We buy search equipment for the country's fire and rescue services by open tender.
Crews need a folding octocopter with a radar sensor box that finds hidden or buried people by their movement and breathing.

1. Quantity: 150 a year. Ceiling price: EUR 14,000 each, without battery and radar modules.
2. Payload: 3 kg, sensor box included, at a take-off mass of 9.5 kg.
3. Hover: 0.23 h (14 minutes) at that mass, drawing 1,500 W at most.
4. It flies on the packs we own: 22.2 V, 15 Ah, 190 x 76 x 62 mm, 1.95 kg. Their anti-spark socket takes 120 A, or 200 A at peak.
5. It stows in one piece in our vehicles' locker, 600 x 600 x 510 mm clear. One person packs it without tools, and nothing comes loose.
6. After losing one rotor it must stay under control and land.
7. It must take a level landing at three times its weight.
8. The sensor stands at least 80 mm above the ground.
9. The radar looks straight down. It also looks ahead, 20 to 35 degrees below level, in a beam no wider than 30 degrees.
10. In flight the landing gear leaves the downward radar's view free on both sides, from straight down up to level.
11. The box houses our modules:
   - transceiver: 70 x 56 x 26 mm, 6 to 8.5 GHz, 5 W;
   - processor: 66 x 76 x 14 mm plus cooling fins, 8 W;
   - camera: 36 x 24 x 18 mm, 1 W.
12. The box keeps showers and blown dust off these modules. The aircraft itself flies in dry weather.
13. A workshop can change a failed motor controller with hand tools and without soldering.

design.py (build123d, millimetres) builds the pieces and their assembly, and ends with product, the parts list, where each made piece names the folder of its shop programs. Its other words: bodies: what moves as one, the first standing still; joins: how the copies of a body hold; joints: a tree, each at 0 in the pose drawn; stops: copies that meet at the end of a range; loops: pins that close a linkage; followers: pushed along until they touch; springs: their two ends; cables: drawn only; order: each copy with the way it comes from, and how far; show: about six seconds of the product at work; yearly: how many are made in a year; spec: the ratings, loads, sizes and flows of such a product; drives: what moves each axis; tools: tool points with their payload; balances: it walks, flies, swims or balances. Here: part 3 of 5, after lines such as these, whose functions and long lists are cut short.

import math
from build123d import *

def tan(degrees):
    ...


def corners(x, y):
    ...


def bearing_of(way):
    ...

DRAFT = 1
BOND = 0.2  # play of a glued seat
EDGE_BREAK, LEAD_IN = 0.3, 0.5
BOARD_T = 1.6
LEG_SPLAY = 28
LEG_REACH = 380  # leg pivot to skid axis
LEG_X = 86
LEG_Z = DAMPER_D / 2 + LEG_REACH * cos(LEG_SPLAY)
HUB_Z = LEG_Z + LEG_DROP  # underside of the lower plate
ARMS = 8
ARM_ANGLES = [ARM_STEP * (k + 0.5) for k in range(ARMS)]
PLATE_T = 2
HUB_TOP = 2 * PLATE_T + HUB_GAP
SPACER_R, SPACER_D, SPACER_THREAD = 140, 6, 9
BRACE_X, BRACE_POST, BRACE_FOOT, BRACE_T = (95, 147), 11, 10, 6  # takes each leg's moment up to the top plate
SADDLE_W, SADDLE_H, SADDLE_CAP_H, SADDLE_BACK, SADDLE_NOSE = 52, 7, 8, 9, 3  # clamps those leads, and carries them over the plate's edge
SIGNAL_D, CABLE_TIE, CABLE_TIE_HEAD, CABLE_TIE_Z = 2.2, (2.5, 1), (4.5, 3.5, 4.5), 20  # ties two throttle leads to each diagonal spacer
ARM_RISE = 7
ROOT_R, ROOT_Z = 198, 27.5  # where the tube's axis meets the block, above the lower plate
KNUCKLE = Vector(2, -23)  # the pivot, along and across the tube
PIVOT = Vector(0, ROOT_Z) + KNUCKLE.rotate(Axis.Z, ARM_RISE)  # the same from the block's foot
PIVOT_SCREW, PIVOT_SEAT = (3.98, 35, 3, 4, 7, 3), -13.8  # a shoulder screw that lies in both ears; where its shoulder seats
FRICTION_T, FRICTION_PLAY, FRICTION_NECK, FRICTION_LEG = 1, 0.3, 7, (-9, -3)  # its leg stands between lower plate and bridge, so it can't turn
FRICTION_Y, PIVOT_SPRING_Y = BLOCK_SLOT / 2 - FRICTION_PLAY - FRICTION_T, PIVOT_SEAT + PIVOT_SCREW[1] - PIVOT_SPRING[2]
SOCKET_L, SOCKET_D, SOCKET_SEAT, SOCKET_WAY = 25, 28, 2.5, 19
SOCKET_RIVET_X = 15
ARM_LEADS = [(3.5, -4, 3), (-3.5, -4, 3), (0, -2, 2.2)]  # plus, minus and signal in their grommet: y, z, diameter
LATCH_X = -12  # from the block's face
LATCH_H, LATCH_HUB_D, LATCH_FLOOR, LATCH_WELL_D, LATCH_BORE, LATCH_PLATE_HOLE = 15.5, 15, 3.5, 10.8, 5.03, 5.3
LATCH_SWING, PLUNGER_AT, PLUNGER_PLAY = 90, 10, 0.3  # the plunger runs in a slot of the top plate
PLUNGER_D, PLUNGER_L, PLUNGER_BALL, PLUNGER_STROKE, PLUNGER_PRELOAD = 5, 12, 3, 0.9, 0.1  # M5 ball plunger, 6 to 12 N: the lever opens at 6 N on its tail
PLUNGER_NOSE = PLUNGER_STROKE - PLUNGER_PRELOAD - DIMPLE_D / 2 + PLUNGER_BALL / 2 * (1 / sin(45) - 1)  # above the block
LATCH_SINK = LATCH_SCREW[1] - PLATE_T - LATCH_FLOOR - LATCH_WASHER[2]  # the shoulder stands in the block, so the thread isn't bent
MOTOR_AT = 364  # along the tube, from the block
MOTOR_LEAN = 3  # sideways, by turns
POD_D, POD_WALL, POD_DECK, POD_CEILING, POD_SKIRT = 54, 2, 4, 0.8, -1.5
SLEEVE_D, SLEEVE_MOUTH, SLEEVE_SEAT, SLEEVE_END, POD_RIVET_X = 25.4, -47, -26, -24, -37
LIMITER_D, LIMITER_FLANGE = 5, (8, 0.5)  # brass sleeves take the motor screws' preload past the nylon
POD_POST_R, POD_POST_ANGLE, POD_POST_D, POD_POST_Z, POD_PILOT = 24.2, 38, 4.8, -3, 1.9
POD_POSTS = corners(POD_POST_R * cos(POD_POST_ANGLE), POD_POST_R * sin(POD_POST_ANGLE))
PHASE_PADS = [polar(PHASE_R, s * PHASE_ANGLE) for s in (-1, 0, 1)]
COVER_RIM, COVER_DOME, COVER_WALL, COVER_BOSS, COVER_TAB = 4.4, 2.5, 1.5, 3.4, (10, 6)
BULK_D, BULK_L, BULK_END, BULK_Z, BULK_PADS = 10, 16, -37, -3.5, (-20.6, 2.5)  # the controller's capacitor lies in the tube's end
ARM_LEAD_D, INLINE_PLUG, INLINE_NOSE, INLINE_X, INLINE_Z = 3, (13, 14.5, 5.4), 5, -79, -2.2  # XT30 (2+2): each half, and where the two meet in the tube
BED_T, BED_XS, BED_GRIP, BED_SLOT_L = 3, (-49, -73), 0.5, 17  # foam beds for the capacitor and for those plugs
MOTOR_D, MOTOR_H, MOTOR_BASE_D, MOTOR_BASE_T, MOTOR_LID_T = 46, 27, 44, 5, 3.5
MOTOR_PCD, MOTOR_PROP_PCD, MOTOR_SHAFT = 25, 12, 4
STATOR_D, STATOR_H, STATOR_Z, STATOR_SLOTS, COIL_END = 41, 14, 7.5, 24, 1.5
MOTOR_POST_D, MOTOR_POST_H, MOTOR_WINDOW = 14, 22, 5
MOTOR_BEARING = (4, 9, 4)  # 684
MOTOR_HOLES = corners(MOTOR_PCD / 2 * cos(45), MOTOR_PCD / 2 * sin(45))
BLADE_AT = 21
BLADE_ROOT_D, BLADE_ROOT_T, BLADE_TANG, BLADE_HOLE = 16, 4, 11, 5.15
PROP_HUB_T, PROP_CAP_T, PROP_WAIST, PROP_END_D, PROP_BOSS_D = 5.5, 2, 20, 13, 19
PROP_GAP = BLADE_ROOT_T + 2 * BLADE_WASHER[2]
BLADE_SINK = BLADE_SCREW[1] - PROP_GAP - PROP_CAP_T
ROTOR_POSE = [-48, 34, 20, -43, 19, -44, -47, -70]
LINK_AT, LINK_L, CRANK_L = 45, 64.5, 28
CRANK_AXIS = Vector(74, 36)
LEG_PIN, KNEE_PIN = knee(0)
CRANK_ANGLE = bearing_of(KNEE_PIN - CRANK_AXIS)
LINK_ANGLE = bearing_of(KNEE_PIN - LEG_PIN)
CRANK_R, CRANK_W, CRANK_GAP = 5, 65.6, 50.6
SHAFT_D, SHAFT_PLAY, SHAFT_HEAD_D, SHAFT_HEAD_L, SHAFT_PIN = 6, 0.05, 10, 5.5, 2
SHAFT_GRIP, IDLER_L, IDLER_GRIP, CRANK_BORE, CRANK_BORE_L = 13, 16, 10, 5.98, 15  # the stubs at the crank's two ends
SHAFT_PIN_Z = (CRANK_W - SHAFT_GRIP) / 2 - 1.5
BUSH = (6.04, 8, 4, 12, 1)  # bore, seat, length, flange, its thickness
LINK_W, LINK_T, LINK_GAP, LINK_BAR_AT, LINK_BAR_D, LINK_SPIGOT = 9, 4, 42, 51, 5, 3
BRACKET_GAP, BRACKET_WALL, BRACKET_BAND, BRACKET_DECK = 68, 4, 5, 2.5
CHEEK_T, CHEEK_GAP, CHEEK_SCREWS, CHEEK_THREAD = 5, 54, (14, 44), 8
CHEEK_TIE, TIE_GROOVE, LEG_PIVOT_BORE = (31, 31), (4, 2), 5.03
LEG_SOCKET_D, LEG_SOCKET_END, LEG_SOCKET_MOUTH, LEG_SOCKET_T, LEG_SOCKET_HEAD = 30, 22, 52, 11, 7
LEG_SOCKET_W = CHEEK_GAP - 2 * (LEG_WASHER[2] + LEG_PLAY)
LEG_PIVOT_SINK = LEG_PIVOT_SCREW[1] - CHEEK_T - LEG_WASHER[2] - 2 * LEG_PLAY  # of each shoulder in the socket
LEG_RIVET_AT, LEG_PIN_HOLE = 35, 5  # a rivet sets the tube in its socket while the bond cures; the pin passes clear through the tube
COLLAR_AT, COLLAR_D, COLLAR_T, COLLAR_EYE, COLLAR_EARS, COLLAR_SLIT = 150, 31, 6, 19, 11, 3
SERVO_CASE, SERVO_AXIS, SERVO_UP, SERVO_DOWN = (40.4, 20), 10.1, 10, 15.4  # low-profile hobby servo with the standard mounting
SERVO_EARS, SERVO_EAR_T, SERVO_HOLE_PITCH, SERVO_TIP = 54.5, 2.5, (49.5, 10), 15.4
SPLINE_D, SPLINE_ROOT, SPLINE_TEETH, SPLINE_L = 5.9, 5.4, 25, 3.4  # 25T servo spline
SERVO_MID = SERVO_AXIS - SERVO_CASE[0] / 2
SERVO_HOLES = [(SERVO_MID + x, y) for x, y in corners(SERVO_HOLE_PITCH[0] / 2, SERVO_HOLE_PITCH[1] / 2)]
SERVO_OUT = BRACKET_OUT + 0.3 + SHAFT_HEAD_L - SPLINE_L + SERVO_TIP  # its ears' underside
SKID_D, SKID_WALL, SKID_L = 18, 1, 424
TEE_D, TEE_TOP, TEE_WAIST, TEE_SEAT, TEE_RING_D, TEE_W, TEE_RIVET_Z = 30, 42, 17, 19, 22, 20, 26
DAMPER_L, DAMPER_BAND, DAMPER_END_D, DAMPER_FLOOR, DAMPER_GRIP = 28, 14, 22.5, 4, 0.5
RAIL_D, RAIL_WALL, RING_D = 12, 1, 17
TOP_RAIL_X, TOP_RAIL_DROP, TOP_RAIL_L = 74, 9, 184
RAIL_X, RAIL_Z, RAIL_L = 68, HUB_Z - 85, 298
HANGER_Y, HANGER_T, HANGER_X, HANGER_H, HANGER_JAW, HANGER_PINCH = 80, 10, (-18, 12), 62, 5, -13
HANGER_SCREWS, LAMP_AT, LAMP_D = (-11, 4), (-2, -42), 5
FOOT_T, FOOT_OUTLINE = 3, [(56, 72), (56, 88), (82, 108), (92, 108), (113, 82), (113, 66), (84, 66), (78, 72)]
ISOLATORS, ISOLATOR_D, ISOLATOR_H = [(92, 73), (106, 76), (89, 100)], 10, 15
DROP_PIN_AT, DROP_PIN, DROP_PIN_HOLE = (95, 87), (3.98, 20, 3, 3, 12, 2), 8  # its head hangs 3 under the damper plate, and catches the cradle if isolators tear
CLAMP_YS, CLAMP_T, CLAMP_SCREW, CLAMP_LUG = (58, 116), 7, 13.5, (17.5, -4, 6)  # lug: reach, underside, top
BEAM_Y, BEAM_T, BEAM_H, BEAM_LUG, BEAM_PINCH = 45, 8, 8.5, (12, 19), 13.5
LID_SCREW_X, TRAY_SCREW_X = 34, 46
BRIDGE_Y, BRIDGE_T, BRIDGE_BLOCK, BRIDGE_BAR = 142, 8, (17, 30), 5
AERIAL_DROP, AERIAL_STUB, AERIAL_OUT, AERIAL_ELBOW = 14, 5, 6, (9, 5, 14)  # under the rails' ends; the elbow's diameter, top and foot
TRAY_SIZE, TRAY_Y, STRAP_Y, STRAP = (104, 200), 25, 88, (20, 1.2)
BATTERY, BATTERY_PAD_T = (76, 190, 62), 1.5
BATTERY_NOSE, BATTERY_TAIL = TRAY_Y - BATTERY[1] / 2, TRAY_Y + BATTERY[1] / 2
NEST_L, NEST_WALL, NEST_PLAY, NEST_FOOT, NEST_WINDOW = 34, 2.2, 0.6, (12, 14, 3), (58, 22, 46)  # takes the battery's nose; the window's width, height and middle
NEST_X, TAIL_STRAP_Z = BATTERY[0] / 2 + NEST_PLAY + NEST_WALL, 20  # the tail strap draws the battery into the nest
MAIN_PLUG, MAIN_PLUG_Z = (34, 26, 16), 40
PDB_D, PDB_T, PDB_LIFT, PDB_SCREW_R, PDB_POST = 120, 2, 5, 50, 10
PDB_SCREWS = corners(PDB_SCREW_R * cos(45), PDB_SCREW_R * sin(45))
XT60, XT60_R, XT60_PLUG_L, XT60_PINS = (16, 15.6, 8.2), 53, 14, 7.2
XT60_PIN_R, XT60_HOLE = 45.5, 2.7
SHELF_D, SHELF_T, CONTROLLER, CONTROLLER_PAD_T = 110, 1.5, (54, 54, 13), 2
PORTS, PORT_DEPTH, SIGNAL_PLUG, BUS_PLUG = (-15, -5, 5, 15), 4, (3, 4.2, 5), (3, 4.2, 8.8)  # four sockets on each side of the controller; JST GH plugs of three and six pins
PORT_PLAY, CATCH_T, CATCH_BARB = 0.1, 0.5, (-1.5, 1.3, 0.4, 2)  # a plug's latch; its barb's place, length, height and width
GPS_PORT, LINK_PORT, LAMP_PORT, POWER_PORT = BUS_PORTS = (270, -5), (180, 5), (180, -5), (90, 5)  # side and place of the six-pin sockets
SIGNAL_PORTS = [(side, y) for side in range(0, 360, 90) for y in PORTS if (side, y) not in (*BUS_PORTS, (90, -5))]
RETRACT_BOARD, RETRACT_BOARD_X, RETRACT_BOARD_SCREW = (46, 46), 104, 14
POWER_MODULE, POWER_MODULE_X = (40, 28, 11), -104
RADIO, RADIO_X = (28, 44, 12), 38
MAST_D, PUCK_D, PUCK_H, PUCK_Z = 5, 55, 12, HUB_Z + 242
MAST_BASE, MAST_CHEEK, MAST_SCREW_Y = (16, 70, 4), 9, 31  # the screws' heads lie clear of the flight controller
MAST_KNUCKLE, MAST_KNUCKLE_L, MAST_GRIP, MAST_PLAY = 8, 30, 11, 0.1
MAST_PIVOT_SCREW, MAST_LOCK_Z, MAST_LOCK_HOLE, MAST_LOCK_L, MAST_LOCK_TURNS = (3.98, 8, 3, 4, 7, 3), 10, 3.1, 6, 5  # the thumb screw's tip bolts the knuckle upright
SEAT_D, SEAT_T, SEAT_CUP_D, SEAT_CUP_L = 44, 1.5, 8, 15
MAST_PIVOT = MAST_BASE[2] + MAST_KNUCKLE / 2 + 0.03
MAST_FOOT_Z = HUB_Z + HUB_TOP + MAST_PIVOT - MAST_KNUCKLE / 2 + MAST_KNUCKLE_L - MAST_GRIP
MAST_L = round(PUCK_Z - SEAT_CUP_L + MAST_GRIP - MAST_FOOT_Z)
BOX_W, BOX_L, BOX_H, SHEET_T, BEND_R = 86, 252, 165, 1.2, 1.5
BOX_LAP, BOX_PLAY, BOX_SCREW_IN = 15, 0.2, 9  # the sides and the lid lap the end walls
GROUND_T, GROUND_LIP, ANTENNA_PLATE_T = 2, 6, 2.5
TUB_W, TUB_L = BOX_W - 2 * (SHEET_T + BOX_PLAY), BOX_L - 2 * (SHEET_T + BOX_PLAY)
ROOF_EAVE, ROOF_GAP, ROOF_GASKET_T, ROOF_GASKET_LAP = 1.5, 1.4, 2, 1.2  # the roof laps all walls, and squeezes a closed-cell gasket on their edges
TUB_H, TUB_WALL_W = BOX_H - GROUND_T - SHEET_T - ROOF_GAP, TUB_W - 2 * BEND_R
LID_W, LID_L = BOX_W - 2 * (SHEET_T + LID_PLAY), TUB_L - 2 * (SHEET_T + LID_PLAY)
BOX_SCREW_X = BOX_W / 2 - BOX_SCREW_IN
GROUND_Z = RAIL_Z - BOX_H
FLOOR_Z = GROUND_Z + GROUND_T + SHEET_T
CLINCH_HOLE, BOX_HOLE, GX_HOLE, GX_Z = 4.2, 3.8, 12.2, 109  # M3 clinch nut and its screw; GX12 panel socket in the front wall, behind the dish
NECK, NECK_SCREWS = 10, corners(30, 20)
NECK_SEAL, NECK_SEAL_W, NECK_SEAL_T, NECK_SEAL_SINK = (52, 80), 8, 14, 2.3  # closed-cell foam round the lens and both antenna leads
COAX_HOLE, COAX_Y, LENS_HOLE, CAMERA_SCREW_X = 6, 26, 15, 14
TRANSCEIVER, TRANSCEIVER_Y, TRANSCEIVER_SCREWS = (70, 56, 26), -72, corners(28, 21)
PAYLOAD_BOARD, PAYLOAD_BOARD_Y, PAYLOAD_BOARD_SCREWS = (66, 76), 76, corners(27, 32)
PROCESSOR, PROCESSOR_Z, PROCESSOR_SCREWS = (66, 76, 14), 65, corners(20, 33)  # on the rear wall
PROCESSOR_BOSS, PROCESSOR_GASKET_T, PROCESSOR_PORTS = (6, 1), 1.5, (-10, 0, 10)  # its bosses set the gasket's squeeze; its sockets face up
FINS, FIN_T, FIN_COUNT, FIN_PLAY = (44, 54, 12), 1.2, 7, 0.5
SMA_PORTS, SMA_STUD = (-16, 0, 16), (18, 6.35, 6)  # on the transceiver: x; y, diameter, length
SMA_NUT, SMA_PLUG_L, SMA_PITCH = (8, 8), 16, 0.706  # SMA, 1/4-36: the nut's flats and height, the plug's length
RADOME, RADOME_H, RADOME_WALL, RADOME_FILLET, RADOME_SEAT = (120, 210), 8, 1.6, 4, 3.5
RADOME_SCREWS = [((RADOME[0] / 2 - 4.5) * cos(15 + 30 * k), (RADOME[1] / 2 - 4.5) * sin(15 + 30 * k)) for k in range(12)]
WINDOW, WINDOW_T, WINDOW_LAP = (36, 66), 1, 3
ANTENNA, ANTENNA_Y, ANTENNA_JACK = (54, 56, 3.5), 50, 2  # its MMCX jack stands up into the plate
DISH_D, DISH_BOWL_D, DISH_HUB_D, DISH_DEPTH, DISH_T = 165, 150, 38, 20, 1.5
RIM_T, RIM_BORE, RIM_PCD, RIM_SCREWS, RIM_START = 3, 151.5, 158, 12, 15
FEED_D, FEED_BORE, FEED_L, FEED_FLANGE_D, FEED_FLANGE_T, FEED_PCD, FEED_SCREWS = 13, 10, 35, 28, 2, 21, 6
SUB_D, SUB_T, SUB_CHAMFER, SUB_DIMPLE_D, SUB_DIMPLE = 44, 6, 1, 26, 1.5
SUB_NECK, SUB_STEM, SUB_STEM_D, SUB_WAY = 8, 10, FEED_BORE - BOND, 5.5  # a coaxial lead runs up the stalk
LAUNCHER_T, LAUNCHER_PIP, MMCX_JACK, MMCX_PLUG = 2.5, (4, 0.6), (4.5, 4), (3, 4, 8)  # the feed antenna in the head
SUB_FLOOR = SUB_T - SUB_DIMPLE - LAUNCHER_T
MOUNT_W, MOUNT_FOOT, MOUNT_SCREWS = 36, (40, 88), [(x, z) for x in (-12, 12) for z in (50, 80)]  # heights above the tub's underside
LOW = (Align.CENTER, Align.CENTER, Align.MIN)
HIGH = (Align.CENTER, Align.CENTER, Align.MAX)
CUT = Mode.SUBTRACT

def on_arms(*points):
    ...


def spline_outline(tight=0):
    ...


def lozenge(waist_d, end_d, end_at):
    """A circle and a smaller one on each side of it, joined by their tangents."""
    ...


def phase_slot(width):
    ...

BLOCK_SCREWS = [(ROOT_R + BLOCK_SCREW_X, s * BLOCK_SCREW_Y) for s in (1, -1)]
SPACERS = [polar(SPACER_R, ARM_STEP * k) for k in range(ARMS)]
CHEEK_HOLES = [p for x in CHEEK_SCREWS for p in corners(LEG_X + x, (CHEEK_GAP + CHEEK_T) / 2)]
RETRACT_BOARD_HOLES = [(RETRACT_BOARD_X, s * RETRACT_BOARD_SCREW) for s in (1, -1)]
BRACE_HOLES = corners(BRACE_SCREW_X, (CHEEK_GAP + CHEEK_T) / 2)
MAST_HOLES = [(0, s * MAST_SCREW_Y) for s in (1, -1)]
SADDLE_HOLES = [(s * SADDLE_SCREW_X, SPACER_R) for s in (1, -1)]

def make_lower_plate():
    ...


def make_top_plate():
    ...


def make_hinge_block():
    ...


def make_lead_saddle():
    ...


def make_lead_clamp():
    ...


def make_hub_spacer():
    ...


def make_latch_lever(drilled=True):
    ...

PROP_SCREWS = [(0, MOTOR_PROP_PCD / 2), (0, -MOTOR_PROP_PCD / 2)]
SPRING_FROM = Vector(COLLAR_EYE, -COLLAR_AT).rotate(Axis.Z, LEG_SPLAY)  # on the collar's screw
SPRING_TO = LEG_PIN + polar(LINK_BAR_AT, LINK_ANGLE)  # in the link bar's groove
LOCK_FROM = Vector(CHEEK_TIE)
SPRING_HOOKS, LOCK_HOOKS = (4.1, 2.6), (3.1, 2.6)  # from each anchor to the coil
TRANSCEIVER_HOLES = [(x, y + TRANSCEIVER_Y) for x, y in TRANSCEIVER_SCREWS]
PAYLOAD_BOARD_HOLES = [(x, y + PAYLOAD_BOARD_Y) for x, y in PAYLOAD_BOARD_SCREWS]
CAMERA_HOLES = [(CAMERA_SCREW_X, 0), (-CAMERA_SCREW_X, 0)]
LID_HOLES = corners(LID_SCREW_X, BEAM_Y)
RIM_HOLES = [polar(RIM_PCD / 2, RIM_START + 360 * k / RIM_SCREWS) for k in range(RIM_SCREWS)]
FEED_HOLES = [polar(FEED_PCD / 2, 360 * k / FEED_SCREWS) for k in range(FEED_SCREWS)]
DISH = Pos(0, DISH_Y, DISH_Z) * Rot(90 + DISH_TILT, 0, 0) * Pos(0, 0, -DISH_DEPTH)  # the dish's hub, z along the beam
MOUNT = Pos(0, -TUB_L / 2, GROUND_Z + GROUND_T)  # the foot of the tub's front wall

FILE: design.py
# ======== Bought parts ========
def screw(kind, d, length):
    """The head stands on z = 0 and the shank points down."""
    head, high = {"ISO4762": {2: (3.8, 2), 2.5: (4.5, 2.5), 3: (5.5, 3)}, "ISO7380": {2.5: (4.7, 1.4), 3: (5.7, 1.65), 4: (7.6, 2.2)}, "TAPPING": {2.2: (4.2, 1.8), 2.9: (5.5, 2.4)}, "ISO4017": {3: (5.5, 2)}}[kind][d]
    crown, shoulder = (0.45 * head, 0.9 * high) if kind == "ISO4762" else (0.3 * head, 0.25 * high)
    with BuildPart() as part:
        with BuildSketch(Plane.XZ):
            Polygon((0, -length), (0.38 * d, -length), (d / 2, 0.12 * d - length), (d / 2, 0), (head / 2, 0), (head / 2, shoulder), (crown, high), (0, high), align=None)
        revolve(axis=Axis.Z)
        if kind == "ISO4017":
            with BuildSketch():
                RegularPolygon(head / 2, 6, major_radius=False)
            extrude(amount=high)
        else:
            with BuildSketch(Plane.XY.offset(high)):
                RegularPolygon(0.33 * d, 6, major_radius=False)
            extrude(amount=-0.55 * high, mode=CUT)
    return part.part


def shoulder_screw(d, length, thread, thread_l, head, high):
    """The shoulder seats on z = 0."""
    with BuildPart() as part:
        Cylinder(thread / 2, thread_l, align=HIGH)
        Cylinder(d / 2, length, align=LOW)
        with Locations((0, 0, length)):
            Cylinder(head / 2, high, align=LOW)
        with BuildSketch(Plane.XY.offset(length + high)):
            RegularPolygon(d / 4, 6, major_radius=False)
        extrude(amount=-high / 2, mode=CUT)
    return part.part


def turned(*steps, bore=0):
    """A round part along z, from steps (diameter, from, to)."""
    with BuildPart() as part:
        for d, start, end in steps:
            with Locations((0, 0, start)):
                Cylinder(d / 2, end - start, align=LOW)
        if bore:
            Hole(bore / 2)
    return part.part


def dowel(d, length):
    with BuildPart() as pin:
        Cylinder(d / 2, length, align=LOW)
        chamfer(pin.edges().filter_by(GeomType.CIRCLE), EDGE_BREAK)
    return pin.part


def make_crank_bush():
    bore, seat, length, flange, thickness = BUSH
    with BuildPart() as bush:
        add(turned((flange, 0, thickness), (seat + 0.04, thickness - length, 0), bore=bore))
        chamfer(bush.edges().group_by(Axis.Z)[0], EDGE_BREAK)
    return bush.part


def washer(bore, outside, thickness):
    return turned((outside, 0, thickness), bore=bore)


def nut(d, flats, high):
    with BuildPart() as part:
        with BuildSketch():
            RegularPolygon(flats / 2, 6, major_radius=False)
        extrude(amount=high)
        Hole(d / 2)
    return part.part


def blind_rivet(grip):
    return turned((6.3, 0, 0.6), (4.6, 0.6, 1.2), (3, -grip - 3, 0), (4.3, -grip - 2.2, -grip - 0.3))


def casing(width, length, high, holes=(), depth=6, studs=()):
    """A module's case on z = 0, with M3 holes underneath and round studs (x, y, d, length) on top."""
    with BuildPart() as case:
        with BuildSketch():
            RectangleRounded(width, length, 3)
        extrude(amount=high)
        chamfer(case.edges().group_by(Axis.Z)[-1], min(0.8, high / 4))
        for x, y, d, long in studs:
            with Locations((x, y, high)):
                Cylinder(d / 2, long, align=LOW)
        if holes:
            with Locations(*holes):
                Cylinder(3 / 2, depth, align=LOW, mode=CUT)
    return case.part


def aerial(d, length):
    """A whip that hangs from an elbow, whose stub points along +y."""
    elbow, top, foot = AERIAL_ELBOW
    with BuildPart() as part:
        add(turned((elbow, -foot, top), (d, -foot - length, -foot)))
        fillet(part.edges().group_by(Axis.Z)[0], d / 3)
        add(turned((elbow - 1, 0, AERIAL_OUT), (AERIAL_STUB, AERIAL_OUT, AERIAL_OUT + BRIDGE_T)), rotation=(-90, 0, 0))
    return part.part


def make_plunger_body():
    """The nose lies on z = 0 and the body below."""
    with BuildPart() as body:
        Cylinder(PLUNGER_D / 2, PLUNGER_L, align=HIGH)
        chamfer(body.edges().filter_by(GeomType.CIRCLE), 0.4)
        Cylinder(PLUNGER_BALL / 2 + 0.05, 0.6 * PLUNGER_L, align=HIGH, mode=CUT)
        with Locations((0, 0, -PLUNGER_L)):
            Box(2 * PLUNGER_D, 0.8, 0.9, align=LOW, mode=CUT)
    return body.part


def make_plunger_ball():
    with BuildPart() as ball:
        with Locations((0, 0, PLUNGER_STROKE - PLUNGER_PRELOAD - PLUNGER_BALL / 2)):
            Sphere(PLUNGER_BALL / 2)
    return ball.part


def make_idler_pin():
    pin = dowel(SHAFT_D, IDLER_L)
    with BuildPart() as idler:
        add(pin)
        Cylinder(4 / 2, 6, align=LOW, mode=CUT)  # M4, to draw it out by
    return idler.part


def make_feed_launcher():
    with BuildPart() as launcher:
        add(turned((SUB_DIMPLE_D - BOND, 0, LAUNCHER_T), (LAUNCHER_PIP[0], LAUNCHER_T, LAUNCHER_T + LAUNCHER_PIP[1]), (MMCX_JACK[0], -MMCX_JACK[1], 0)))
        Cylinder(MMCX_PLUG[0] / 2, MMCX_JACK[1], align=HIGH, mode=CUT)
    return launcher.part


def make_flat_antenna():
    case = casing(*ANTENNA)
    with BuildPart() as antenna:
        add(case)
        with Locations((0, COAX_Y - ANTENNA_Y, -ANTENNA_JACK)):
            Cylinder(MMCX_JACK[0] / 2, ANTENNA_JACK, align=LOW)
            Cylinder(MMCX_PLUG[0] / 2, MMCX_JACK[1], align=LOW, mode=CUT)
    return antenna.part


def make_coax_plug():
    flats, high = SMA_NUT
    with BuildPart() as plug:
        with BuildSketch():
            RegularPolygon(flats / 2, 6, major_radius=False)
        extrude(amount=high)
        Cylinder(4.4 / 2, SMA_PLUG_L, align=LOW)
        Cylinder(SMA_STUD[1] / 2, SMA_STUD[2] - 1, align=LOW, mode=CUT)
    return plug.part


MOTOR_BEARING_ZS = (1.5, MOTOR_POST_H - MOTOR_BEARING[2])


def make_motor_base():
    with BuildPart() as base:
        with BuildSketch():
            Circle(MOTOR_BASE_D / 2)
            with PolarLocations(0, 4):
                add(phase_slot(MOTOR_WINDOW), mode=CUT)
            with Locations(*MOTOR_HOLES):
                Circle(3 / 2, mode=CUT)
        extrude(amount=MOTOR_BASE_T)
        Cylinder(MOTOR_POST_D / 2, MOTOR_POST_H, align=LOW)
        Hole(MOTOR_BEARING[1] / 2 - 0.8)
        Cylinder(MOTOR_BEARING[1] / 2, MOTOR_BEARING_ZS[0] + MOTOR_BEARING[2], align=LOW, mode=CUT)
        with Locations((0, 0, MOTOR_BEARING_ZS[1])):
            Cylinder(MOTOR_BEARING[1] / 2, MOTOR_POST_H, align=LOW, mode=CUT)
    return base.part


def make_motor_stator():
    with BuildPart() as stator:
        with Locations((0, 0, STATOR_Z + STATOR_H / 2)):
            Cylinder(STATOR_D / 2, STATOR_H)
            Cylinder(STATOR_D / 2 - 1.5, STATOR_H + 2 * COIL_END)  # the coils stand out at both ends
            Cylinder(MOTOR_POST_D / 2, MOTOR_H, mode=CUT)
            with PolarLocations(STATOR_D / 2, STATOR_SLOTS):
                Box(14, 0.9, MOTOR_H, mode=CUT)
    return stator.part

def make_motor_bell():
    skirt, lid = MOTOR_BASE_T + 1, MOTOR_H - MOTOR_LID_T
    with BuildPart() as bell:
        with Locations((0, 0, skirt)):
            Cylinder(MOTOR_D / 2, MOTOR_H - skirt, align=LOW)
        chamfer(bell.edges().filter_by(GeomType.CIRCLE).sort_by(Axis.Z)[-1], 1.2)
        with Locations((0, 0, skirt + 3), (0, 0, lid)):  # seams of the magnets' ring
            Cylinder(MOTOR_D / 2, 0.6, mode=CUT)
            Cylinder(MOTOR_D / 2 - 0.4, 0.6)
        Cylinder(STATOR_D / 2 + 0.25, lid, align=LOW, mode=CUT)  # inside the ring of magnets
        with BuildSketch(Plane.XY.offset(lid)):  # the spokes draw the cooling air
            with PolarLocations(15.5, 8, 22.5):
                RectangleRounded(8, 7, 2)
        extrude(amount=MOTOR_H, mode=CUT)
        with Locations(*[(x, y, lid) for x, y in PROP_SCREWS]):
            Cylinder(3 / 2, MOTOR_H, align=LOW, mode=CUT)
        add(turned((MOTOR_SHAFT, 0.4, MOTOR_H + 4), (5.4, MOTOR_POST_H + 0.05, lid), (5.4, 0.7, MOTOR_BEARING_ZS[0] - 0.05)))  # shaft, spacer and clip
    return bell.part


def make_servo_case():
    with BuildPart() as case:
        with BuildSketch(Plane.XY.offset(-SERVO_DOWN)):
            with Locations((SERVO_MID, 0)):
                RectangleRounded(*SERVO_CASE, 1)
        extrude(amount=SERVO_DOWN + SERVO_UP)
        with BuildSketch():
            with Locations((SERVO_MID, 0)):
                RectangleRounded(SERVO_EARS, SERVO_CASE[1], 1.6)
            with Locations(*SERVO_HOLES):
                Circle(3.4 / 2, mode=CUT)
        extrude(amount=SERVO_EAR_T)
        with Locations(*[(SERVO_MID, s * SERVO_CASE[1] / 2, -z) for s in (1, -1) for z in (4, 8, 12)]):  # cooling ribs
            Box(SERVO_CASE[0] - 6, 1.6, 1.6, mode=CUT)
        with Locations((0, 0, SERVO_UP)):
            Cylinder(13 / 2, 1.6, align=LOW)
            Cylinder(SPLINE_D / 2 + 0.05, 8, mode=CUT)
    return case.part


def make_servo_output():
    with BuildPart() as output:
        add(turned((SPLINE_D, SERVO_UP - 4, SERVO_TIP - SPLINE_L - 0.1)))
        with BuildSketch(Plane.XY.offset(SERVO_TIP - 0.1)):
            add(spline_outline(tight=0.04))
        extrude(amount=-SPLINE_L)
    return output.part


def make_isolator():
    with BuildPart() as isolator:
        add(turned((ISOLATOR_D, 0, ISOLATOR_H), (3, ISOLATOR_H, ISOLATOR_H + FOOT_T + 1)))
        with Locations((0, 0, ISOLATOR_H / 2)):
            Sphere(ISOLATOR_H / 2 - 1)
        Cylinder(3 / 2, 5, align=LOW, mode=CUT)
    return isolator.part


def make_arm_grommet():
    with BuildPart() as grommet:
        with BuildSketch(Plane.YZ.offset(SOCKET_SEAT)):
            Circle(SOCKET_WAY / 2 + 0.25)
            for y, z, d in ARM_LEADS:
                with Locations((y, z)):
                    Circle(d / 2, mode=CUT)
        extrude(amount=0.3 - SOCKET_SEAT)
    return grommet.part


def make_coax_grommet():
    panel = GROUND_T + SHEET_T
    return turned((COAX_HOLE + 2, -1.5, 0), (COAX_HOLE, 0, panel), (COAX_HOLE + 2, panel, panel + 1.5), bore=2.6)


def make_rail_plug():
    with BuildPart() as plug:
        Cylinder(RAIL_D / 2, 4, align=LOW)
        fillet(plug.edges().filter_by(GeomType.CIRCLE).sort_by(Axis.Z)[-1], 3.5)
        Cylinder((RAIL_D + DAMPER_GRIP) / 2 - RAIL_WALL, 8, align=HIGH)
    return plug.part


def make_xt60_socket():
    with BuildPart() as socket:
        Box(*XT60, align=LOW)
        with Locations((XT60[0] / 2, 0, XT60[2] / 2)):
            Box(14, XT60[1] - 2, XT60[2] - 2, mode=CUT)
        with Locations(*[(XT60_PIN_R - XT60_R, s * XT60_PINS / 2, -PDB_T - 1) for s in (1, -1)]):
            Cylinder(XT60_HOLE / 2 - 0.1, PDB_T + 1 + XT60[2] / 2, align=LOW)
    return socket.part


def make_xt60_plug():
    with BuildPart() as plug:
        Box(XT60_PLUG_L, *XT60[1:], align=(Align.MIN, Align.CENTER, Align.CENTER))
        chamfer(plug.edges().filter_by(Axis.X).group_by(Axis.Y)[-1], 2)  # its key
        Box(13.6, XT60[1] - 1.97, XT60[2] - 1.97)
    return plug.part


def inline_plug(way):
    """One half of an XT30 (2+2) pair, which meet on x = 0. The half toward +x has the nose."""
    length, width, high = INLINE_PLUG
    with BuildPart() as plug:
        with BuildSketch(Plane.YZ):
            RectangleRounded(width, high, 1.5)
        extrude(amount=way * length)
        with BuildSketch(Plane.YZ) as nose:
            Rectangle(width - 2 + 0.015 * way, high - 2 + 0.015 * way)
            chamfer(nose.vertices().group_by(Axis.X)[-1], 1)  # its key
        extrude(amount=-INLINE_NOSE, mode=Mode.ADD if way > 0 else CUT)
    return plug.part


def make_cable_tie():
    """Drawn tight round a spacer, with a lead on each side."""
    (width, t), at = CABLE_TIE, (SPACER_D + SIGNAL_D) / 2
    outside, inside = lozenge(SPACER_D + 2 * t, SIGNAL_D + 2 * t, at), lozenge(SPACER_D, SIGNAL_D, at)
    with BuildPart() as tie:
        extrude(outside - inside, width / 2, both=True)
        with Locations((0, (SPACER_D + t) / 2)):
            Box(*CABLE_TIE_HEAD, align=(Align.CENTER, Align.MIN, Align.CENTER))
    return tie.part


def signal_plug(length, width, high):
    """Its latch springs from the nose, along one side."""
    at, long, rise, wide = CATCH_BARB
    with BuildPart() as plug:
        with Locations((-PORT_DEPTH, 0, 0)):
            Box(length + PORT_DEPTH, width, high, align=(Align.MIN, Align.CENTER, Align.CENTER))
        chamfer(plug.edges().filter_by(Axis.X).group_by(Axis.Y)[0], 0.8)  # its key
        with Locations((CATCH_T - PORT_DEPTH, width / 2 - CATCH_T, 0)):
            Box(length + PORT_DEPTH, CATCH_T, high, align=(Align.MIN, Align.MAX, Align.CENTER), mode=CUT)
        with BuildSketch():
            Polygon((at - long, width / 2), (at, width / 2), (at, width / 2 + rise), align=None)
        extrude(amount=wide / 2, both=True)
    return plug.part


def signal_socket(_, width, high):
    """The room for such a plug, with the pocket for its barb."""
    at, long, rise, wide = CATCH_BARB
    with BuildPart() as room:
        Box(2 * PORT_DEPTH, width + PORT_PLAY, high + PORT_PLAY)
        with Locations((at + PORT_PLAY / 2, 0, 0)):
            Box(long + PORT_PLAY, width / 2 + rise + PORT_PLAY, wide + 2 * PORT_PLAY, align=(Align.MAX, Align.MIN, Align.CENTER))
    return room.part


def port(side, y):
    """A socket's mouth on the flight controller, with x outward."""
    return Rot(0, 0, side) * Pos(CONTROLLER[0] / 2, y, CONTROLLER[2] / 2)


def make_flight_controller():
    case, small, large = casing(*CONTROLLER), signal_socket(*SIGNAL_PLUG), signal_socket(*BUS_PLUG)
    with BuildPart() as controller:
        add(case)
        for ports, room in ((SIGNAL_PORTS, small), (BUS_PORTS, large)):
            with Locations(*[port(*p) for p in ports]):
                add(room, mode=CUT)
    return controller.part


def make_battery():
    with BuildPart() as battery:
        Box(*BATTERY, align=LOW)
        fillet(battery.edges().filter_by(Axis.Y), 3)
        with Locations((0, BATTERY[1] / 2, MAIN_PLUG_Z)):  # its socket
            Box(MAIN_PLUG[0] - 3, 20, MAIN_PLUG[2] - 3, mode=CUT)
    return battery.part


def make_main_plug():
    with BuildPart() as plug:
        Box(*MAIN_PLUG, align=(Align.CENTER, Align.MIN, Align.CENTER))
        chamfer(plug.edges().filter_by(Axis.Y).group_by(Axis.X)[-1], 2.5)  # its key
        Box(MAIN_PLUG[0] - 2.97, 19, MAIN_PLUG[2] - 2.97)
    return plug.part


def make_battery_strap():
    width, high, t = BATTERY[0], BATTERY[2] + BATTERY_PAD_T + PLATE_T, STRAP[1]
    with BuildPart() as strap:
        with BuildSketch(Plane.XZ) as loop:
            with Locations((0, high / 2)):
                RectangleRounded(width + 2 * t, high + 2 * t, t + 0.3)
                RectangleRounded(width, high, 0.3, mode=CUT)
        extrude(amount=STRAP[0] / 2, both=True)
    return strap.part


def make_tail_strap():
    half = [(NEST_X, BATTERY_NOSE - NEST_WALL), (NEST_X, BATTERY_NOSE + NEST_L), (BATTERY[0] / 2 + STRAP[1] + 0.1, STRAP_Y + STRAP[0] / 2), (BATTERY[0] / 2, BATTERY_TAIL)]
    with BuildPart() as strap:
        with BuildSketch():
            inside = Polygon(*half, *[(-x, y) for x, y in half[::-1]], align=None)
            offset(amount=STRAP[1])
            add(inside, mode=CUT)
        extrude(amount=STRAP[0] / 2, both=True)
    return strap.part


def make_gps_puck():
    with BuildPart() as puck:
        with BuildSketch(Plane.XZ):
            with BuildLine():
                Polyline((0, PUCK_H), (0, 0), (PUCK_D / 2 - 2, 0), (PUCK_D / 2, 2), (PUCK_D / 2, 6))
                TangentArc((0, PUCK_H), (PUCK_D / 2, 6), tangent=(1, 0))
            make_face()
        revolve(axis=Axis.Z)
        with Locations((0, 3 - PUCK_D / 2, 3.5)):  # the lead's bush
            Cylinder(3, 8, rotation=(90, 0, 0), align=LOW)
    return puck.part


def make_payload_socket():
    with BuildPart() as socket:
        add(turned((12, -6.5, 9.5), (15, -2, 0)))
        with Locations((0, 0, 1)):
            Cylinder(9.6 / 2, 9.5, align=LOW, mode=CUT)
    return socket.part


def make_payload_plug():
    with BuildPart() as plug:
        add(turned((15, 3.5, 12), (13, 12, 23), (8, 23, 30)))
        Cylinder(12 / 2, 8.5, align=LOW, mode=CUT)  # inside the ring nut
        Cylinder(9.3 / 2, 9, align=LOW)
    return plug.part


def make_camera():
    with BuildPart() as camera:
        add(casing(2 * CAMERA_SCREW_X + 8, 24, 18, CAMERA_HOLES))
        Cylinder(LENS_HOLE / 2 - 0.5, SHEET_T + GROUND_T + NECK + ANTENNA_PLATE_T + 3, align=HIGH)
    return camera.part


PROCESSOR_SOCKETS = [Pos(x, PROCESSOR[1] / 2, PROCESSOR_BOSS[1] + PROCESSOR[2] / 2) * Rot(0, 0, 90) for x in PROCESSOR_PORTS]


def make_processor():
    """Its four bosses stand on z = 0, with the fins below."""
    case, room, (width, length, high), (boss, lift) = casing(*PROCESSOR), signal_socket(*BUS_PLUG), FINS, PROCESSOR_BOSS
    with BuildPart() as module:
        with Locations((0, 0, lift)):
            add(case)
            Box(width, length, lift + SHEET_T, align=HIGH)
        with GridLocations((width - FIN_T) / (FIN_COUNT - 1), 0, FIN_COUNT, 1):
            Box(FIN_T, length, high, align=HIGH)
        with Locations(*PROCESSOR_SCREWS):
            Cylinder(boss / 2, lift, align=LOW)
            Cylinder(3 / 2, 6, align=LOW, mode=CUT)
        with Locations(*PROCESSOR_SOCKETS):
            add(room, mode=CUT)
    return module.part


# ======== Where everything goes ========
DOWN = Rot(180, 0, 0)
UPRIGHT = Rot(90, 0, 0)  # stands a flat piece up across the aircraft
ALONG_X = Rot(0, 90, 0)
HUB = Pos(0, 0, HUB_Z)
STATIONS = [HUB * Rot(0, 0, a) for a in ARM_ANGLES]
HANDS = [(-1) ** k for k in range(ARMS)]  # 1 turns anticlockwise from above
TUBES = [s * Pos(ROOT_R, 0, PLATE_T + ROOT_Z) * Rot(0, -ARM_RISE, 0) for s in STATIONS]
PODS = [t * Pos(MOTOR_AT, 0, 0) * Rot(hand * MOTOR_LEAN, 0, 0) for t, hand in zip(TUBES, HANDS)]
MOTORS = [p * Pos(0, 0, POD_DECK) for p in PODS]
ROTORS = [m * Rot(0, 0, a) for m, a in zip(MOTORS, ROTOR_POSE)]
PROPS = [r * Pos(0, 0, MOTOR_H) for r in ROTORS]
BLADES = [p * Rot(0, 0, a) * Pos(BLADE_AT, 0, PROP_HUB_T + PROP_GAP / 2) for p in PROPS for a in (0, 180)]
LATCHES = [s * Pos(ROOT_R + LATCH_X, 0, HUB_TOP) for s in STATIONS]
HINGES = [s * Pos(ROOT_R + PIVOT.X, 0, PLATE_T + PIVOT.Y) * Rot(-90, 0, 0) for s in STATIONS]
SIDES = [Rot(0, 0, a) * Pos(LEG_X, 0, LEG_Z) for a in (0, 180)]  # left, right
RETRACTS = [s * UPRIGHT for s in SIDES]
REARS = [DOWN, Pos()]  # turn a retract's z to the rear
CRANK_AXES = [r * Pos(CRANK_AXIS) for r in RETRACTS]
SERVOS = [c * rear * Pos(0, 0, SERVO_OUT) * DOWN for c, rear in zip(CRANK_AXES, REARS)]
CRANKS = [c * Rot(0, 0, CRANK_ANGLE) for c in CRANK_AXES]
SHAFTS = [c * rear for c, rear in zip(CRANKS, REARS)]
LINKS = [r * Pos(LEG_PIN) * Rot(0, 0, LINK_ANGLE) for r in RETRACTS]
LEGS = [s * Rot(0, -LEG_SPLAY, 0) for s in SIDES]
TEES = [leg * Pos(0, 0, -LEG_REACH) for leg in LEGS]
FACES = (Pos(), DOWN)
RAIL = Pos(0, 0, RAIL_Z)
HANGER_SPOTS = [(1, 1, Pos()), (-1, 1, Rot(0, 180, 0)), (-1, -1, Rot(0, 0, 180)), (1, -1, DOWN)]  # signs of x and y, and how a flat piece is turned
FOOT_Z = HUB_Z - TOP_RAIL_DROP - HANGER_H - FOOT_T
ISOLATOR_Z = RAIL_Z + CLAMP_LUG[1]
TRAY_Z = RAIL_Z + BEAM_H
BATTERY_AT = Pos(0, TRAY_Y, TRAY_Z + PLATE_T + BATTERY_PAD_T)
PDB_Z = PLATE_T + PDB_LIFT
SHELF_Z = PDB_Z + PDB_T + PDB_POST
CONTROLLER_Z = SHELF_Z + SHELF_T + CONTROLLER_PAD_T
MAST = HUB * Pos(0, 0, HUB_TOP + MAST_PIVOT)
ANTENNA_PLATE_Z = GROUND_Z - NECK - ANTENNA_PLATE_T
RADOME_AT = Pos(0, 0, ANTENNA_PLATE_Z) * DOWN
PAYLOAD_BOARD_Z = FLOOR_Z + PDB_POST
TUB_Z = GROUND_Z + GROUND_T
BOX_SCREW_ZS = (TUB_Z + BOX_SCREW_IN, TUB_Z + TUB_H - BOX_SCREW_IN)
PORT_AT = {p: HUB * Pos(0, 0, CONTROLLER_Z) * port(*p) for p in (*SIGNAL_PORTS, *BUS_PORTS)}
PLUNGERS = [latch * Pos(-PLUNGER_AT, 0, PLUNGER_NOSE - PLATE_T) * DOWN for latch in LATCHES]
MAST_LOCK = MAST * Pos(-MAST_BASE[0] / 2, 0, MAST_LOCK_Z) * Rot(0, -90, 0)
PROCESSOR_AT = Pos(0, TUB_L / 2 - SHEET_T, TUB_Z + PROCESSOR_Z) * UPRIGHT
PAYLOAD_SOCKET = Pos(0, SHEET_T - TUB_L / 2, TUB_Z + GX_Z) * UPRIGHT
ANTENNAS = [RADOME_AT * Rot(0, 0, a) * Pos(0, ANTENNA_Y, 0) for a in (0, 180)]
SADDLE = HUB * Pos(0, SPACER_R, PLATE_T + SADDLE_H)
LAUNCHER = DISH * Pos(0, 0, FEED_L + SUB_NECK + SUB_FLOOR)
AERIALS = {(sx, sy): Pos(sx * RAIL_X, sy * (BRIDGE_Y + BRIDGE_T / 2 + AERIAL_OUT), RAIL_Z - AERIAL_DROP) * Rot(0, 0, 180 * (sy > 0)) for sx, sy in ((1, -1), (-1, 1), (1, 1))}


def each(frames, *places):
    return [frame * place for frame in frames for place in places]


def spots(points, z, turn=Pos()):
    return [Pos(*tuple(p)[:2], z) * turn for p in points]


def four(points):
    return [(sx * x, sy * y) for sx, sy, _ in HANGER_SPOTS for x, y in points]


def hooked(anchor, hook):
    """The place of a spring that pulls from an anchor to the link bar."""
    return Pos(anchor) * Rot(0, 0, bearing_of(SPRING_TO - anchor)) * Pos(hook, 0, 0) * ALONG_X


def outward(x, y):
    """Turns z to point along x or y, as their signs say."""
    return Rot(0, math.copysign(90, x), 0) if x else Rot(-math.copysign(90, y), 0, 0)


PLACES = {
    "Lower plate": [HUB],
    "Top plate": [HUB * Pos(0, 0, HUB_TOP - PLATE_T)],
    "Hinge block": each(STATIONS, Pos(ROOT_R, 0, PLATE_T)),
    "Lower block screw": each(STATIONS, *spots(BLOCK_SCREWS, 0, DOWN)),
    "Hub spacer": each([HUB], *spots(SPACERS, PLATE_T)),
    "Lower spacer screw": each([HUB], *spots([p for p in SPACERS if abs(p.Y) > 1], 0, DOWN)),
    "Lead saddle": [SADDLE],
    "Lead clamp": [SADDLE],
    "Saddle screw": each([HUB], *spots(SADDLE_HOLES, 0, DOWN)),
    "Cable tie": [HUB * Rot(0, 0, a) * Pos(SPACER_R, 0, CABLE_TIE_Z) * Rot(0, 0, 90) for a in range(45, 360, 90)],
    "Top plate screw": each([HUB], *spots(on_arms(*BLOCK_SCREWS) + SPACERS + BRACE_HOLES, HUB_TOP)),
    "Latch lever": LATCHES,
    "Latch washer": each(LATCHES, Pos(0, 0, LATCH_FLOOR)),
    "Latch screw": each(LATCHES, Pos(0, 0, -PLATE_T - LATCH_SINK)),
    "Plunger body": PLUNGERS,
    "Plunger ball": PLUNGERS,
    "Root socket": TUBES,
    "Arm grommet": TUBES,
    "Pivot screw": each(HINGES, Pos(0, 0, PIVOT_SEAT)),
    "Pivot spring": each(HINGES, Pos(0, 0, PIVOT_SPRING_Y)),
    "Pivot sleeve": each(HINGES, Pos(0, 0, FRICTION_Y + FRICTION_T)),
    "Friction plate": each(STATIONS, Pos(ROOT_R, FRICTION_Y + FRICTION_T / 2, PLATE_T) * UPRIGHT),
    "Arm tube CCW": each(TUBES[0::2], Pos(SOCKET_SEAT, 0, 0) * Rot(0, -90, 0) * DOWN),
    "Arm tube CW": each(TUBES[1::2], Pos(SOCKET_SEAT, 0, 0) * Rot(0, -90, 0) * DOWN),
    "Root rivet": each(TUBES, *[outward(0, s) * Pos(SOCKET_RIVET_X, 0, SOCKET_D / 2 - (SOCKET_RIVET_X - 3 - KNUCKLE.X) * tan(DRAFT)) for s in (1, -1)]),
    "Pod rivet": each(PODS, Pos(POD_RIVET_X, 0, SLEEVE_D / 2)),
    "Motor pod": PODS,
    "Speed controller": each(PODS, Pos(0, 0, POD_POST_Z) * DOWN),
    "Heat sink": each(PODS, Pos(0, 0, POD_POST_Z)),
    "Phase socket": each(PODS, *spots(PHASE_PADS, 0)),
    "Phase pin": each(PODS, *spots(PHASE_PADS, 0)),
    "Pin carrier": PODS,
    "Controller plug": each(PODS, Pos(INLINE_X, 0, INLINE_Z)),
    "Harness plug": each(PODS, Pos(INLINE_X, 0, INLINE_Z)),
    "Capacitor bed": each(PODS, *[Plane.YZ.offset(x).location for x in BED_XS]),
    "Bulk capacitor": each(PODS, Pos(BULK_END - BULK_L, 0, BULK_Z) * ALONG_X),
    "Pod cover": each(PODS, Pos(0, 0, POD_POST_Z - BOARD_T)),
    "Cover screw": each(PODS, *spots(POD_POSTS, POD_POST_Z - BOARD_T - COVER_BOSS, DOWN)),
    "Motor base": MOTORS,
    "Motor stator": MOTORS,
    "Motor bearing": each(MOTORS, *[Pos(0, 0, z) for z in MOTOR_BEARING_ZS]),
    "Motor bell": ROTORS,
    "Motor sleeve": each(PODS, *spots(MOTOR_HOLES, POD_CEILING)),
    "Motor screw": each(PODS, *spots(MOTOR_HOLES, POD_CEILING - LIMITER_FLANGE[1], DOWN)),
    "Prop hub": PROPS,
    "Prop cap": each(PROPS, Pos(0, 0, PROP_HUB_T + PROP_GAP)),
    "Prop screw": each(PROPS, *spots(PROP_SCREWS, PROP_HUB_T + PROP_GAP + PROP_CAP_T)),
    "Blade CCW": [b for n, b in enumerate(BLADES) if HANDS[n // 2] > 0],
    "Blade CW": [b for n, b in enumerate(BLADES) if HANDS[n // 2] < 0],
    "Lower blade washer": each(BLADES, Pos(0, 0, -PROP_GAP / 2)),
    "Upper blade washer": each(BLADES, Pos(0, 0, BLADE_ROOT_T / 2)),
    "Blade screw": each(BLADES, Pos(0, 0, -PROP_GAP / 2 - BLADE_SINK)),
    "Left bracket": RETRACTS[:1],
    "Right bracket": RETRACTS[1:],
    "Bracket screw": each([HUB], *spots([(SPACER_R, 0), (-SPACER_R, 0)], -BRACKET_DECK, DOWN)),
    "Pivot cheek": each(RETRACTS, *[Pos(0, 0, s * (CHEEK_GAP + CHEEK_T) / 2) for s in (1, -1)]),
    "Gear brace": [Rot(0, 0, a) * HUB * Pos(0, s * (CHEEK_GAP + CHEEK_T) / 2, PLATE_T) * UPRIGHT for a in (0, 180) for s in (1, -1)],
    "Cheek screw": each([HUB], *spots(CHEEK_HOLES, PLATE_T + BRACE_FOOT)),
    "Cheek tie": each(RETRACTS, Pos(*CHEEK_TIE, -CHEEK_GAP / 2)),
    "Tie screw": each(RETRACTS, *[Pos(*CHEEK_TIE) * f * Pos(0, 0, CHEEK_GAP / 2 + CHEEK_T) for f in FACES]),
    "Crank bush": each(CRANK_AXES, *[f * Pos(0, 0, -BRACKET_GAP / 2) for f in FACES]),
    "Crank": SHAFTS,
    "Crank shaft": SHAFTS,
    "Crank pin": each(SHAFTS, Pos(0, CRANK_R, SHAFT_PIN_Z) * UPRIGHT),
    "Idler pin": each(SHAFTS, Pos(0, 0, IDLER_GRIP - IDLER_L - CRANK_W / 2)),
    "Servo case": SERVOS,
    "Servo output": each(SHAFTS, Pos(0, 0, SERVO_OUT) * DOWN),
    "Servo screw": each(SERVOS, *spots(SERVO_HOLES, 0, DOWN)),
    "Link arm": each(LINKS, *[Pos(0, 0, s * (LINK_GAP + LINK_T) / 2) for s in (1, -1)]),
    "Link bar": each(LINKS, Pos(LINK_BAR_AT, 0, 0)),
    "Knee pin": each(LINKS, Pos(LINK_L, 0, -30)),
    "Leg pin": each(LINKS, Pos(0, 0, -25)),
    "Leg socket": LEGS,
    "Leg washer": each(RETRACTS, *[f * Pos(0, 0, LEG_SOCKET_W / 2) for f in FACES]),
    "Leg pivot screw": each(RETRACTS, *[f * Pos(0, 0, LEG_SOCKET_W / 2 - LEG_PIVOT_SINK) for f in FACES]),
    "Leg tube": each(TEES, Pos(0, 0, TEE_SEAT)),
    "Leg rivet": each(LEGS, Pos(-LEG_SOCKET_D / 2, 0, -LEG_RIVET_AT) * outward(-1, 0), Pos(0, TEE_D / 2, TEE_RIVET_Z - LEG_REACH) * outward(0, 1)),
    "Spring collar": each(LEGS, Pos(0, 0, -COLLAR_AT)),
    "Collar screw": each(LEGS, Pos(COLLAR_EYE, -COLLAR_EARS / 2, -COLLAR_AT) * UPRIGHT),
    "Leg spring": each(RETRACTS, hooked(SPRING_FROM, SPRING_HOOKS[0])),
    "Lock spring": each(RETRACTS, hooked(LOCK_FROM, LOCK_HOOKS[0])),
    "Tee joint": TEES,
    "Skid tube": each(TEES, UPRIGHT * Pos(0, 0, -SKID_L / 2)),
    "Skid rivet": each(TEES, Pos(0, 0, TEE_SEAT)),
    "Skid damper": each(TEES, *[UPRIGHT * f * Pos(0, 0, -SKID_L / 2 - DAMPER_FLOOR) for f in FACES]),
    "Upper rail": [Pos(s * TOP_RAIL_X, TOP_RAIL_L / 2, HUB_Z - TOP_RAIL_DROP) * UPRIGHT for s in (1, -1)],
    "Hanger": [Pos(x, y, HUB_Z - TOP_RAIL_DROP) * Rot(0, 0, 180 * (x < 0)) * UPRIGHT for x, y in corners(TOP_RAIL_X, HANGER_Y)],
    "Hanger screw": spots(corners(TOP_RAIL_X + HANGER_PINCH, HANGER_Y), HUB_Z - TOP_RAIL_DROP + HANGER_JAW),
    "Status lamp": [Pos(-TOP_RAIL_X - LAMP_AT[0], HANGER_T / 2 + 1 - HANGER_Y, HUB_Z - TOP_RAIL_DROP + LAMP_AT[1]) * UPRIGHT],
    "Hanger foot": [Pos(sx * TOP_RAIL_X, sy * HANGER_Y, FOOT_Z + FOOT_T / 2) * turn for sx, sy, turn in HANGER_SPOTS],
    "Foot screw": spots(four([(TOP_RAIL_X + x, HANGER_Y) for x in HANGER_SCREWS]), FOOT_Z, DOWN),
    "Isolator": spots(four(ISOLATORS), ISOLATOR_Z),
    "Isolator screw": spots(four(ISOLATORS), ISOLATOR_Z - PLATE_T, DOWN),
    "Drop pin": spots(four([DROP_PIN_AT]), FOOT_Z, DOWN),
    "Damper plate": [Pos(sx * TOP_RAIL_X, sy * HANGER_Y, ISOLATOR_Z - PLATE_T / 2) * turn for sx, sy, turn in HANGER_SPOTS],
    "Rail clamp": [Pos(x, y, RAIL_Z) * Rot(0, 0, 180 * (x < 0)) * UPRIGHT for x, y in four([(RAIL_X, y) for y in CLAMP_YS])],
    "Clamp screw": spots(four([(RAIL_X + CLAMP_SCREW, y) for y in CLAMP_YS]), ISOLATOR_Z - PLATE_T, DOWN),
    "Payload rail": [RAIL * Pos(s * RAIL_X, RAIL_L / 2, 0) * UPRIGHT for s in (1, -1)],
    "Rail plug": [Pos(x, y, z) * outward(0, y) for half, z in (((RAIL_X, RAIL_L / 2), RAIL_Z), ((TOP_RAIL_X, TOP_RAIL_L / 2), HUB_Z - TOP_RAIL_DROP)) for x, y in corners(*half)],
    "Cross beam": [RAIL * Pos(0, s * BEAM_Y, 0) * UPRIGHT for s in (1, -1)],
    "Beam screw": [Pos(x, y, RAIL_Z - BEAM_PINCH) * outward(x, 0) for x, y in corners(RAIL_X + BEAM_LUG[0] / 2, BEAM_Y)],
    "End bridge": [RAIL * Pos(0, s * BRIDGE_Y, 0) * UPRIGHT for s in (1, -1)],
    "Control aerial": [AERIALS[1, -1], AERIALS[-1, 1]],
    "Link aerial": [AERIALS[1, 1]],
    "Battery tray": [Pos(0, TRAY_Y, TRAY_Z)],
    "Tray screw": spots(corners(TRAY_SCREW_X, BEAM_Y)[:2], TRAY_Z + PLATE_T),
    "Battery nest": [Pos(0, BATTERY_NOSE, TRAY_Z + PLATE_T)],
    "Nest screw": spots(corners(TRAY_SCREW_X, BEAM_Y)[2:], TRAY_Z + PLATE_T + NEST_FOOT[2]),
    "Battery pad": [Pos(0, TRAY_Y, TRAY_Z + PLATE_T)],
    "Battery": [BATTERY_AT],
    "Battery strap": [Pos(0, STRAP_Y, TRAY_Z)],
    "Tail strap": [Pos(0, 0, TRAY_Z + PLATE_T + TAIL_STRAP_Z)],
    "Main plug": [BATTERY_AT * Pos(0, BATTERY[1] / 2, MAIN_PLUG_Z)],
    "Board spacer": each([HUB], *spots(PDB_SCREWS, PLATE_T)),
    "Distribution board": [HUB * Pos(0, 0, PDB_Z)],
    "Board post": each([HUB], *spots(PDB_SCREWS, PDB_Z + PDB_T), *spots(RETRACT_BOARD_HOLES, PLATE_T)),
    "Board screw": each([HUB], *spots(PDB_SCREWS, 0, DOWN)),
    "Arm socket": each(STATIONS, Pos(XT60_R, 0, PDB_Z + PDB_T)),
    "Arm plug": each(STATIONS, Pos(XT60_R + XT60[0] / 2, 0, PDB_Z + PDB_T + XT60[2] / 2)),
    "Board cover": [HUB * Pos(0, 0, SHELF_Z)],
    "Post screw": each([HUB], *spots(PDB_SCREWS, SHELF_Z + SHELF_T), *spots(RETRACT_BOARD_HOLES, PLATE_T + PDB_POST + BOARD_T)),
    "Lower post screw": each([HUB], *spots(RETRACT_BOARD_HOLES, 0, DOWN)),

    "Retract board": [HUB * Pos(RETRACT_BOARD_X, 0, PLATE_T + PDB_POST)],
    "Controller pad": [HUB * Pos(0, 0, SHELF_Z + SHELF_T)],
    "Flight controller": [HUB * Pos(0, 0, CONTROLLER_Z)],
    "Signal plug": [PORT_AT[p] for p in SIGNAL_PORTS],
    "Bus plug": [PORT_AT[p] for p in BUS_PORTS] + each([PROCESSOR_AT], *PROCESSOR_SOCKETS),
    "Power module": [HUB * Pos(POWER_MODULE_X, 0, PLATE_T)],
    "Receiver": [HUB * Pos(RADIO_X, 0, HUB_TOP)],
    "Data link": [HUB * Pos(-RADIO_X, 0, HUB_TOP)],
    "Mast base": [HUB * Pos(0, 0, HUB_TOP)],
    "Mast screw": each([HUB], *spots(MAST_HOLES, HUB_TOP - PLATE_T, DOWN)),
    "Mast knuckle": [MAST],
    "Mast pivot screw": [MAST * Pos(-MAST_KNUCKLE / 2, 0, 0) * ALONG_X],
    "Thumb screw": [MAST_LOCK],
    "Mast rod": [Pos(0, 0, MAST_FOOT_Z)],
    "Puck seat": [Pos(0, 0, MAST_FOOT_Z + MAST_L - MAST_GRIP)],
    "GPS puck": [Pos(0, 0, MAST_FOOT_Z + MAST_L - MAST_GRIP + SEAT_CUP_L)],
    "Box roof": [RAIL * Pos(0, 0, -SHEET_T)],
    "Roof gasket": [RAIL * Pos(0, 0, -SHEET_T - ROOF_GASKET_T)],
    "Box lid": [RAIL * Pos(0, 0, -SHEET_T) * Rot(0, 180, 0)],
    "Lid screw": spots(LID_HOLES, RAIL_Z - 2 * SHEET_T, DOWN),
    "Payload socket": [PAYLOAD_SOCKET],
    "Socket nut": [PAYLOAD_SOCKET * Pos(0, 0, SHEET_T)],
    "Payload plug": [PAYLOAD_SOCKET * Pos(0, 0, 1)],
    "Box tub": [Pos(0, 0, TUB_Z)],
    "Box side": [Rot(0, 0, a) * Pos(BOX_W / 2, 0, TUB_Z + TUB_H / 2) * outward(-1, 0) for a in (0, 180)],
    "Clinch nut": [Pos(x, y, z) * outward(0, -y) for z, length in zip(BOX_SCREW_ZS, (TUB_L, LID_L)) for x, y in corners(BOX_SCREW_X, length / 2 - SHEET_T)],
    "Lower box screw": [Pos(x, y, BOX_SCREW_ZS[0]) * outward(0, y) for x, y in corners(BOX_SCREW_X, BOX_L / 2)],
    "Upper box screw": [Pos(x, y, BOX_SCREW_ZS[1]) * outward(0, y) for x, y in corners(BOX_SCREW_X, BOX_L / 2)],
    "Ground plate": [Pos(0, 0, GROUND_Z)],
    "Coax grommet": spots([(0, COAX_Y), (0, -COAX_Y)], GROUND_Z),
    "Payload post": spots(PAYLOAD_BOARD_HOLES, FLOOR_Z) + spots(NECK_SCREWS, GROUND_Z - NECK),
    "Floor screw": spots(PAYLOAD_BOARD_HOLES + TRANSCEIVER_HOLES + CAMERA_HOLES, GROUND_Z, DOWN),
    "Neck screw": spots(NECK_SCREWS, FLOOR_Z),
    "Payload board": [Pos(0, PAYLOAD_BOARD_Y, PAYLOAD_BOARD_Z)],
    "Card screw": spots(PAYLOAD_BOARD_HOLES, PAYLOAD_BOARD_Z + BOARD_T),
    "Processor": [PROCESSOR_AT],
    "Processor gasket": [PROCESSOR_AT],
    "Processor screw": each([PROCESSOR_AT], *spots(PROCESSOR_SCREWS, -SHEET_T, DOWN)),
    "Transceiver": [Pos(0, TRANSCEIVER_Y, FLOOR_Z)],
    "Coax plug": spots([(x, TRANSCEIVER_Y + SMA_STUD[0]) for x in SMA_PORTS], FLOOR_Z + TRANSCEIVER[2] + 1),
    "Camera": [Pos(0, 0, FLOOR_Z)],
    "Antenna plate": [Pos(0, 0, ANTENNA_PLATE_Z)],
    "Antenna plate screw": spots(NECK_SCREWS, ANTENNA_PLATE_Z, DOWN),
    "Neck seal": [Pos(0, 0, GROUND_Z - NECK - NECK_SEAL_SINK)],
    "Flat antenna": ANTENNAS,
    "Radome": [RADOME_AT],
    "Camera window": [RADOME_AT * Pos(0, 0, RADOME_H - WINDOW_T)],
    "Radome screw": each([RADOME_AT], *spots(RADOME_SCREWS, RADOME_SEAT)),
    "Dish mount": [MOUNT],
    "Mount screw": [MOUNT * Pos(x, SHEET_T, z) * outward(0, 1) for x, z in MOUNT_SCREWS],
    "Dish": [DISH],
    "Rim ring": [DISH * Pos(0, 0, DISH_DEPTH - DISH_T - RIM_T)],
    "Rim screw": each([DISH], *spots(RIM_HOLES, DISH_DEPTH)),
    "Feed tube": [DISH],
    "Feed launcher": [LAUNCHER],
    "Feed plug": [LAUNCHER * Pos(0, 0, -MMCX_JACK[1])] + each(ANTENNAS, Pos(0, COAX_Y - ANTENNA_Y, -ANTENNA_JACK)),
    "Feed screw": each([DISH], *spots(FEED_HOLES, FEED_FLANGE_T)),
    "Subreflector": [DISH * Pos(0, 0, FEED_L + SUB_NECK)],
}

SCREWS = {  # standard, thread, length
    "Lower block screw": ("ISO7380", 3, 8), "Lower spacer screw": ("ISO7380", 3, 8), "Top plate screw": ("ISO7380", 3, 8),
    "Cover screw": ("TAPPING", 2.2, 9.5), "Motor screw": ("ISO7380", 3, 8), "Prop screw": ("ISO7380", 3, 16),
    "Bracket screw": ("ISO7380", 3, 10), "Cheek screw": ("ISO4762", 2.5, 20), "Tie screw": ("ISO7380", 3, 10), "Servo screw": ("ISO4762", 3, 8),
    "Collar screw": ("ISO4762", 2.5, 10), "Hanger screw": ("ISO7380", 3, 12),
    "Foot screw": ("ISO7380", 3, 8), "Isolator screw": ("ISO7380", 3, 6), "Clamp screw": ("ISO7380", 3, 12), "Beam screw": ("ISO4762", 3, 12),
    "Tray screw": ("ISO7380", 3, 8), "Nest screw": ("ISO7380", 3, 10), "Board screw": ("ISO7380", 3, 14), "Post screw": ("ISO7380", 3, 6), "Lower post screw": ("ISO7380", 3, 6),
    "Mast screw": ("ISO7380", 3, 6), "Lid screw": ("ISO7380", 3, 8), "Upper box screw": ("ISO7380", 3, 6), "Floor screw": ("ISO7380", 3, 8), "Neck screw": ("ISO7380", 3, 8),
    "Card screw": ("ISO7380", 3, 6), "Processor screw": ("ISO7380", 3, 6), "Antenna plate screw": ("ISO7380", 3, 6), "Radome screw": ("ISO7380", 2.5, 6), "Mount screw": ("TAPPING", 2.9, 9.5),
    "Rim screw": ("ISO4762", 2, 4), "Feed screw": ("TAPPING", 2.2, 9.5), "Saddle screw": ("TAPPING", 2.9, 16),
    "Lower box screw": ("ISO4017", 3, 5),  # a spanner reaches them behind the dish
}


def copies(name, shape=None):
    shape = shape or screw(*SCREWS[name])
    return [place * shape for place in PLACES[name]]


if __name__ == "__main__":
    assembly = Compound(children=[
        *copies("Lower plate", make_lower_plate()),  # Lower plate
        *copies("Top plate", make_top_plate()),  # Top plate
        *copies("Hinge block", make_hinge_block()),  # Hinge block
        *copies("Lower block screw"),  # Lower block screw
        *copies("Hub spacer", make_hub_spacer()),  # Hub spacer
        *copies("Lower spacer screw"),  # Lower spacer screw
        *copies("Lead saddle", make_lead_saddle()),  # Lead saddle
        *copies("Lead clamp", make_lead_clamp()),  # Lead clamp
        *copies("Saddle screw"),  # Saddle screw
        *copies("Cable tie", make_cable_tie()),  # Cable tie
        *copies("Top plate screw"),  # Top plate screw
        *copies("Latch lever", make_latch_lever()),  # Latch lever
